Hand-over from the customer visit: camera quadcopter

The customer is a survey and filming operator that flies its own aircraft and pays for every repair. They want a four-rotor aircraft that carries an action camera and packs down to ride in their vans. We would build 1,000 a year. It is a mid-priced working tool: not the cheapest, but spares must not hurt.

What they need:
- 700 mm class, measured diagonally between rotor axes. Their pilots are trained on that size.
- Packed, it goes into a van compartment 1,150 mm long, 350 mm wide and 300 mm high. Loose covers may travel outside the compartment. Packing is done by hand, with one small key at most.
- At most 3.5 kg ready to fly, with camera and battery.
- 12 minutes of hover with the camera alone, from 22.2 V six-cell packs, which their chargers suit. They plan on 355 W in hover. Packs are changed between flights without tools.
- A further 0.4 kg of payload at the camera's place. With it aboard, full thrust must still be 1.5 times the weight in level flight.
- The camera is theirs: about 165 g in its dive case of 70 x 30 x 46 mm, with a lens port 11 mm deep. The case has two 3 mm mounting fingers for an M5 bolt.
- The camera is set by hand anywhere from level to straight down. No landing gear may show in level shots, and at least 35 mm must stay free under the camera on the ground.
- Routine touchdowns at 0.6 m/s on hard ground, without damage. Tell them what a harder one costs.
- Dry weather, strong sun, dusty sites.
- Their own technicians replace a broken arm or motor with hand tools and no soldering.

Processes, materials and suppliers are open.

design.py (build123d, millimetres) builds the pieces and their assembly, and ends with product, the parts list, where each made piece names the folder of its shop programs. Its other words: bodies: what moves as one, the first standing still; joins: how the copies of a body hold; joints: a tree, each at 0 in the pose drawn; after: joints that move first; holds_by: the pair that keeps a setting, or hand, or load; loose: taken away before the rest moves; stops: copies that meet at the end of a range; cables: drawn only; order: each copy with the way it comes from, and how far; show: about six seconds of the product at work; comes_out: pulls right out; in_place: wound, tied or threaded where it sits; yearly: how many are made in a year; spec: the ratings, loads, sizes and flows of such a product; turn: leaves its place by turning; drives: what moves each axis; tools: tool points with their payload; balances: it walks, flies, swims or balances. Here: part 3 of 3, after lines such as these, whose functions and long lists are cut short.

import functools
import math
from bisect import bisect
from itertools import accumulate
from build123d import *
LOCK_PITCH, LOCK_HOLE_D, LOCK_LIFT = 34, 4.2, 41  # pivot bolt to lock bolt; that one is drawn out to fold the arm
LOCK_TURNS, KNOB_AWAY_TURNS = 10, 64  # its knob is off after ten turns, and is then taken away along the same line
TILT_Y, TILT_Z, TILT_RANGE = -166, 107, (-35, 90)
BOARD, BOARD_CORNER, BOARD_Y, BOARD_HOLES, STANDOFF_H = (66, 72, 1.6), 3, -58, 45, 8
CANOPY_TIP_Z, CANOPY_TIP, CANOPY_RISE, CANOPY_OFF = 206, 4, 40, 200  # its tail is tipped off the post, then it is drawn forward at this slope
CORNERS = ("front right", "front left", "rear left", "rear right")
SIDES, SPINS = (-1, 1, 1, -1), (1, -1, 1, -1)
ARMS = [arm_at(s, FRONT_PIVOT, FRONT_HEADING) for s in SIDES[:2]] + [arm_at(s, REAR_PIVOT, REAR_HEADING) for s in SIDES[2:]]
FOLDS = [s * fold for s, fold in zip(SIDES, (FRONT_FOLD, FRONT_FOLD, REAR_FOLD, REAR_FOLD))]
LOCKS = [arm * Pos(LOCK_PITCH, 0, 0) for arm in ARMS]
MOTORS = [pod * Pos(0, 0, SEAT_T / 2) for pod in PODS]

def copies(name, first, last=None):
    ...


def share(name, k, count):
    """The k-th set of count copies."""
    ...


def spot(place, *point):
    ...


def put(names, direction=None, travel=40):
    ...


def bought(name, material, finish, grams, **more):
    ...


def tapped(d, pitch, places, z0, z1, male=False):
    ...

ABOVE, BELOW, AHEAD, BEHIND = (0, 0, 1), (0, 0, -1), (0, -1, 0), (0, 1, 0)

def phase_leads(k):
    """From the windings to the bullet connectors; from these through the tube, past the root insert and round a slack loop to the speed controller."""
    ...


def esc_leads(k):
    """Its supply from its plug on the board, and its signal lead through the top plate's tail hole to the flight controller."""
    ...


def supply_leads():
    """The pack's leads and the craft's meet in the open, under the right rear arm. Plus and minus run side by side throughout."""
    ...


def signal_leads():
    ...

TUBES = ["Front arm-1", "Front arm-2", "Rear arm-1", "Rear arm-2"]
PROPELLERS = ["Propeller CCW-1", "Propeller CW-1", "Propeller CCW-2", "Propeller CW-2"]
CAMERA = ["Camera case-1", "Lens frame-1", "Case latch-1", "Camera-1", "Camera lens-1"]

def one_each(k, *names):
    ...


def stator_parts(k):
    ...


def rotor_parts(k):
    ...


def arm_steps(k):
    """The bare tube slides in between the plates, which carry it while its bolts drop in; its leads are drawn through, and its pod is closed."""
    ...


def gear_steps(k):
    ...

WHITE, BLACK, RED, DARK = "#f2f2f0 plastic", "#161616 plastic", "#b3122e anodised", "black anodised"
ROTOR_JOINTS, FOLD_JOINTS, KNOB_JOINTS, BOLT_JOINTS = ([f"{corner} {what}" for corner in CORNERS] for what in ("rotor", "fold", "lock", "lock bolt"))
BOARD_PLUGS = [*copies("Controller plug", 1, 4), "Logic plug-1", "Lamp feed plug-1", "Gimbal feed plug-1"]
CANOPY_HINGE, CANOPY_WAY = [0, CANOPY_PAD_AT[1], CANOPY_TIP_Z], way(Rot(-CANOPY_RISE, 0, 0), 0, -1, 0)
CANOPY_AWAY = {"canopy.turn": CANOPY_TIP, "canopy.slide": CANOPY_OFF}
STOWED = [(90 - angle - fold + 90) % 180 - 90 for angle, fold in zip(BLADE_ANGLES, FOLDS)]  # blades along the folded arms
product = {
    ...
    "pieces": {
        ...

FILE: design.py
        "Signal bushing": bought("nylon snap bushing for a 25 mm hole, bore 22, panel to 1.6 mm", "PA6", BLACK, 1, flexible=True),
        "Standoff": bought("hexagon standoff M3 x 8, female-female, 5.5 across flats, brass", "brass", "brass", 1.41, threads=tapped(3, 0.5, [(0, 0)], 0, STANDOFF_H)),
        # Screws in metal threads without a lock nut are set with medium thread locker, which no join lists
        "Wall screw": {"bought": "TAPPING 2.9x13"},
        "Pod screw": {"bought": "TAPPING 2.2x9.5", "finish": "blackened steel"},
        "Motor screw": {"bought": "ISO7380 M3x6"},
        "Board screw": {"bought": "ISO7380 M3x5"},
        "Mount screw": {"bought": "ISO7380 M3x25"},
        "Socket screw": {"bought": "ISO7380 M3x12", "finish": "blackened steel"},
        "Cross bolt": {"bought": "ISO10642 M3x30", "finish": "blackened steel"},
        "Cross nut": {"bought": "ISO10511 M3"},
        "Post screw": {"bought": "ISO7380 M3x8"},
        "Tee screw": {"bought": "TAPPING 2.9x13", "finish": "blackened steel"},
        "Propeller screw": {"bought": "ISO10642 M3x12", "finish": "blackened steel"},
        "Pivot bolt": {"bought": "ISO7380 M4x40", "finish": "stainless steel"},  # these and the stop screws leave the compass alone
        "Lock bolt": {"bought": "ISO7380 M4x40", "finish": "stainless steel"},
        "Stop screw": {"bought": "ISO7380 M3x8", "finish": "stainless steel"},
        "Open stop screw": {"bought": "ISO7380 M4x6", "finish": "stainless steel"},
        "Wave washer": {"bought": "DIN137 M4"},  # keeps each thumb nut from shaking loose
        "Lock washer": {"bought": "DIN137 M4"},  # and each knob
        "Socket nut": {"bought": "ISO10511 M3"},
        "Pivot nut": {"bought": "ISO10511 M4"},
        "Dome nut": {"bought": "DIN1587 M5"},
    },
    "bodies": {
        "frame": ["Bottom plate-1"],
        **{f"{corner} arm": [TUBES[k], *one_each(k, "Root insert", "Pod top", "Pod bottom", "Motor seat"), *share("Pod screw", k, 7), *share("Motor screw", k, 4), *share("Bullet connector", k, 3), *stator_parts(k)] for k, corner in enumerate(CORNERS)},
        **{f"{corner} propeller": [PROPELLERS[k], f"Clamp disc-{k + 1}", *share("Propeller screw", k, 2), *rotor_parts(k)] for k, corner in enumerate(CORNERS)},
        **{f"{corner} knob": one_each(k, "Lock knob", "Lock washer") for k, corner in enumerate(CORNERS)},
        **{f"{corner} bolt": one_each(k, "Lock bolt") for k, corner in enumerate(CORNERS)},
        "camera": CAMERA,
        "canopy": ["Canopy-1", "Canopy grommet-1"],
    },
    "joins": [
        *([f"Root insert-{k + 1}", TUBES[k], "glue"] for k in range(4)),  # epoxy fills the play, so that the bolts' clamp bears on the insert
        *([f"{half}-{k + 1}", TUBES[k], "clamp"] for k in range(4) for half in ("Pod top", "Pod bottom")),
        *([f"Tee half-{k + 1}", f"{held}-{k // 2 + 1}", "clamp"] for k in range(4) for held in ("Leg", "Skid")),
        *([*one_each(k, "Leg socket", "Leg"), "clamp"] for k in range(2)),  # the collar closes the jaws; the cross bolt takes pull and twist
        *([f"Skid cap-{k + 1}", f"Skid-{k // 2 + 1}", "press"] for k in range(4)),
        *([f"Tape pad-{k + 1}", other, "glue"] for k, pair in enumerate([*(("Bottom plate-1", esc) for esc in copies("Speed controller", 1, 4)), ("Top plate-1", "Flight controller-1"), ("Top plate-1", "Receiver-1")]) for other in pair),
        *(["Mast-1", other, "glue"] for other in ("Top plate-1", "Satellite puck-1")),
        *([plug, "Power board-1", "solder"] for plug in BOARD_PLUGS),  # the socket; its plug is drawn with it
        ["Battery pad-1", "Tray-1", "glue"],
        *([pad, "Top plate-1", "glue"] for pad in copies("Canopy pad", 1, 2)),
        *([strap, other, "tie"] for strap in copies("Battery strap", 1, 2) for other in ("Battery-1", "Tray-1")),  # closed by hook and loop
        *([damper, plate, "snap"] for damper in copies("Damper", 1, 4) for plate in ("Tray-1", "Camera plate-1")),
        ["Lead bushing-1", "Bottom plate-1", "snap"],
        ["Main bushing-1", "Bottom plate-1", "snap"],
        ["Lead tie-1", "Bottom plate-1", "tie"],
        ["Signal bushing-1", "Top plate-1", "snap"],
        ["Canopy grommet-1", "Canopy-1", "snap"],
    ],
    "joints": [
        # For flight, a bolt through both plates and the tube locks each arm. Folded, the rear arms take their bolts again; the pivots' disc springs hold the front ones with 0.7 N m
        *({"name": FOLD_JOINTS[k], "type": "hinge", "on": "frame", "moves": f"{corner} arm", "at": spot(ARMS[k], 0, 0, 0), "axis": [0, 0, 1], "range": sorted((0, FOLDS[k])),
           "after": {KNOB_JOINTS[k]: 360 * KNOB_AWAY_TURNS, BOLT_JOINTS[k]: LOCK_LIFT, **CANOPY_AWAY}, "holds_by": [TUBES[k], "Bottom plate-1"]} for k, corner in enumerate(CORNERS)),
        *({"name": BOLT_JOINTS[k], "type": "slide", "on": f"{corner} arm", "moves": f"{corner} bolt", "at": spot(LOCKS[k], 0, 0, 0), "axis": [0, 0, 1], "range": [0, LOCK_LIFT], "comes_out": True,
           "after": {KNOB_JOINTS[k]: 360 * KNOB_AWAY_TURNS, **CANOPY_AWAY}, "holds_by": "hand"} for k, corner in enumerate(CORNERS)),
        *({"name": KNOB_JOINTS[k], "type": "screw", "on": f"{corner} bolt", "moves": f"{corner} knob", "at": spot(LOCKS[k], 0, 0, 0), "axis": [0, 0, -1], "pitch": 0.7, "range": [0, 360 * KNOB_AWAY_TURNS], "comes_out": True}
          for k, corner in enumerate(CORNERS)),
        *({"name": ROTOR_JOINTS[k], "type": "hinge", "on": f"{corner} arm", "moves": f"{corner} propeller", "at": spot(MOTORS[k], 0, 0, 0), "axis": [0, 0, 1]} for k, corner in enumerate(CORNERS)),
        {"name": "camera tilt", "type": "hinge", "on": "frame", "moves": "camera", "at": [0, TILT_Y, TILT_Z], "axis": [1, 0, 0], "range": list(TILT_RANGE), "holds_by": ["Camera mount-1", "Camera case-1"]},
        # The canopy is lifted off by hand. In place, its grommet is snapped over the post's head, which no join can say
        {"name": "canopy", "type": "turn-slide", "on": "frame", "moves": "canopy", "at": CANOPY_HINGE, "axis": CANOPY_WAY, "about": [1, 0, 0],
         "range": {"slide": [0, CANOPY_OFF], "turn": [0, CANOPY_TIP]}, "after": {"canopy.turn": CANOPY_TIP}, "loose": True},
    ],
    "stops": [*({"joint": FOLD_JOINTS[k], "at": 0, "between": one_each(k, "Root insert", "Open stop")} for k in range(4)),
              *({"joint": FOLD_JOINTS[k], "at": FOLDS[k], "between": pair} for k, pair in enumerate((["Root insert-1", "Fold stop-1"], ["Root insert-2", "Fold stop-2"], [TUBES[2], "Wall-1"], [TUBES[3], "Wall-3"])))],
    # The centre of gravity lies between the skids' ends, some 50 ahead of the rotors' middle, so the front pair carries 61%; level thrust is 2.1 times the weight, 1.8 with the payload.
    # 470 rpm/V gives 0.020 N m/A: 11 A steady, 16 A for a minute. Hover is 5000 to 6200 rpm; full throttle 9000 rpm, 16 A and 19 N a rotor
    "drives": [{"joint": ROTOR_JOINTS[k], "by": one_each(k, "Motor stator", "Motor magnets"), "rated": 0.22, "peak": 0.32, "speed": 54000} for k in range(4)],
    "tools": [{"on": "Camera plate-1", "at": [0, TILT_Y, TILT_Z], "payload_kg": 0.4}],
    # Main rail, 22.2 V, 16 A in hover, 67 A peak: battery, 120 A EC5 plug, power board, all on 12 AWG. Parting the plug cuts every drive. No fuse lies in it, since one that opened would drop the craft.
    #   From the board: four 30 A speed controllers (XT30, 16 AWG), each with three 18 AWG phase leads and bullet connectors to its motor; the gimbal socket (20 AWG, 3 A fuse); the lamp socket (26 AWG, 0.5 A fuse).
    # Logic rail, 5 V, 1 A, from the board's step-down converter: only the flight controller, through a latching plug with doubled pins, which also brings it the battery's divided voltage.
    #   From the flight controller: one pulse lead to each speed controller; the receiver and the satellite puck, which it also feeds.
    # The pack has no cut-off of its own, which would drop the craft: the flight controller lands it at 21 V. Unplugged and unstrapped, it slides out at the tail for a balancing charger.
    # The motors have no brakes or encoders. The camera has its own battery.
    "cables": [*(cable for k in range(4) for cable in (*phase_leads(k), *esc_leads(k))), *supply_leads(), *signal_leads()],

    "order": [
        put(["Bottom plate-1"]),
        put(["Lead bushing-1", "Main bushing-1"], ABOVE, 10),
        put(copies("Wall", 1, 5), ABOVE), put(copies("Wall screw", 1, 15), BELOW, 15),
        put(copies("Leg socket", 1, 2), BELOW), put(copies("Socket screw", 1, 8), ABOVE, 15), put(copies("Socket nut", 1, 8), BELOW, 6),
        put(copies("Standoff", 1, 4), ABOVE), put(copies("Board screw", 1, 4), BELOW, 10),
        put(copies("Fold stop", 1, 2) + copies("Open stop", 1, 4), ABOVE), put(copies("Stop screw", 1, 2) + copies("Open stop screw", 1, 4), BELOW, 15),
        put(copies("Tray post", 1, 5), BELOW), put(copies("Post screw", 1, 5), ABOVE, 15),
        # The board is soldered on the bench, with its two battery leads; their half of the EC5 passes the main bushing. Every other lead plugs in
        {"group": "board", "steps": [put(["Power board-1"]), put(BOARD_PLUGS, ABOVE, 10)]},
        put(["@board"], ABOVE), put(copies("Board screw", 5, 8), ABOVE, 10), {"put": ["Lead tie-1"], "in_place": "tied"},
        put(copies("Tape pad", 1, 4), ABOVE), put(copies("Speed controller", 1, 4), ABOVE),
        {"group": "roof", "steps": [put(["Top plate-1"]), put(["Signal bushing-1"], ABOVE, 10), put(["Canopy post-1"], ABOVE), put(["Post screw-6"], BELOW, 15)]},
        put(["@roof"], ABOVE), put(copies("Wall screw", 16, 30) + copies("Stop screw", 3, 4), ABOVE, 15),
        *(step for k in range(4) for step in arm_steps(k)),
        put([*copies("Tape pad", 5, 6), "Mast-1"], ABOVE), put(["Flight controller-1", "Receiver-1", "Satellite puck-1"], ABOVE), put(copies("Canopy pad", 1, 2), ABOVE),
        *(step for k in range(2) for step in gear_steps(k)),
        {"group": "tray", "steps": [put(["Tray-1"]), put(["Battery pad-1", *copies("Damper", 1, 4)], ABOVE, 10), put(["Camera plate-1"], ABOVE, 10), put(copies("Mount screw", 1, 2), ABOVE, 30),
                                    put(copies("Hanger", 1, 2), BELOW, 30), put(["Camera mount-1"], BELOW, 15)]},
        put(["@tray"], BELOW, 50), put(copies("Wave washer", 1, 5), BELOW, 10), put([*copies("Thumb nut", 1, 4), "Front thumb nut-1"], BELOW, 15),
        put(CAMERA, BELOW, 20), put(["Dome nut-1"], (1, 0, 0), 20), put(["Thumbscrew-1"], (-1, 0, 0), 25),
        put(["Battery-1"], BEHIND, 170), {"put": copies("Battery strap", 1, 2), "in_place": "tied"},
        put(["Battery plug-1", "Gimbal plug-1", "Lamp plug-1"], (-1, 0, 0), 30), put(["Balance plug-1"], BEHIND, 30),
        put(PROPELLERS, ABOVE, 20), put(copies("Clamp disc", 1, 4), ABOVE, 10), put(copies("Propeller screw", 1, 8), ABOVE, 15),
        {"group": "canopy", "steps": [put(["Canopy-1"]), put(["Canopy grommet-1"], ABOVE, 10)]},
        {"put": ["@canopy"], "turn": {"at": CANOPY_HINGE, "axis": [1, 0, 0], "angle": CANOPY_TIP}, "from": CANOPY_WAY, "travel": 100},
    ],
    "show": [
        {"move": {**{name: 1440 * spin for name, spin in zip(ROTOR_JOINTS, SPINS)}, "camera tilt": 60}, "seconds": 1.7, "steady": True},
        {"move": {**{name: 2880 * spin + stow for name, spin, stow in zip(ROTOR_JOINTS, SPINS, STOWED)}, "camera tilt": 0}, "seconds": 1.7, "steady": True},
        {"move": {**{name: 360 * LOCK_TURNS for name in KNOB_JOINTS}, "canopy.turn": CANOPY_TIP}, "seconds": 0.5},
        {"move": {"canopy.slide": CANOPY_OFF}, "seconds": 0.6},
        {"move": {**dict.fromkeys(BOLT_JOINTS, LOCK_LIFT), **dict.fromkeys(KNOB_JOINTS, 360 * KNOB_AWAY_TURNS)}, "seconds": 0.3},
        {"move": dict(zip(FOLD_JOINTS, FOLDS)), "seconds": 1.2},
        {"move": {**dict.fromkeys(BOLT_JOINTS, 0), **dict.fromkeys(KNOB_JOINTS, 360 * LOCK_TURNS)}, "seconds": 0.3},
        {"move": dict.fromkeys(KNOB_JOINTS, 0), "seconds": 0.3},
    ],
    "spec": {"grams": 2800, "volts": 22.2, "watts": 355, "run_hours": 0.2,
             "loads": [{"on": f"Motor seat-{k + 1}", "newtons": 20, "way": [0, 0, 1]} for k in range(4)]},
}
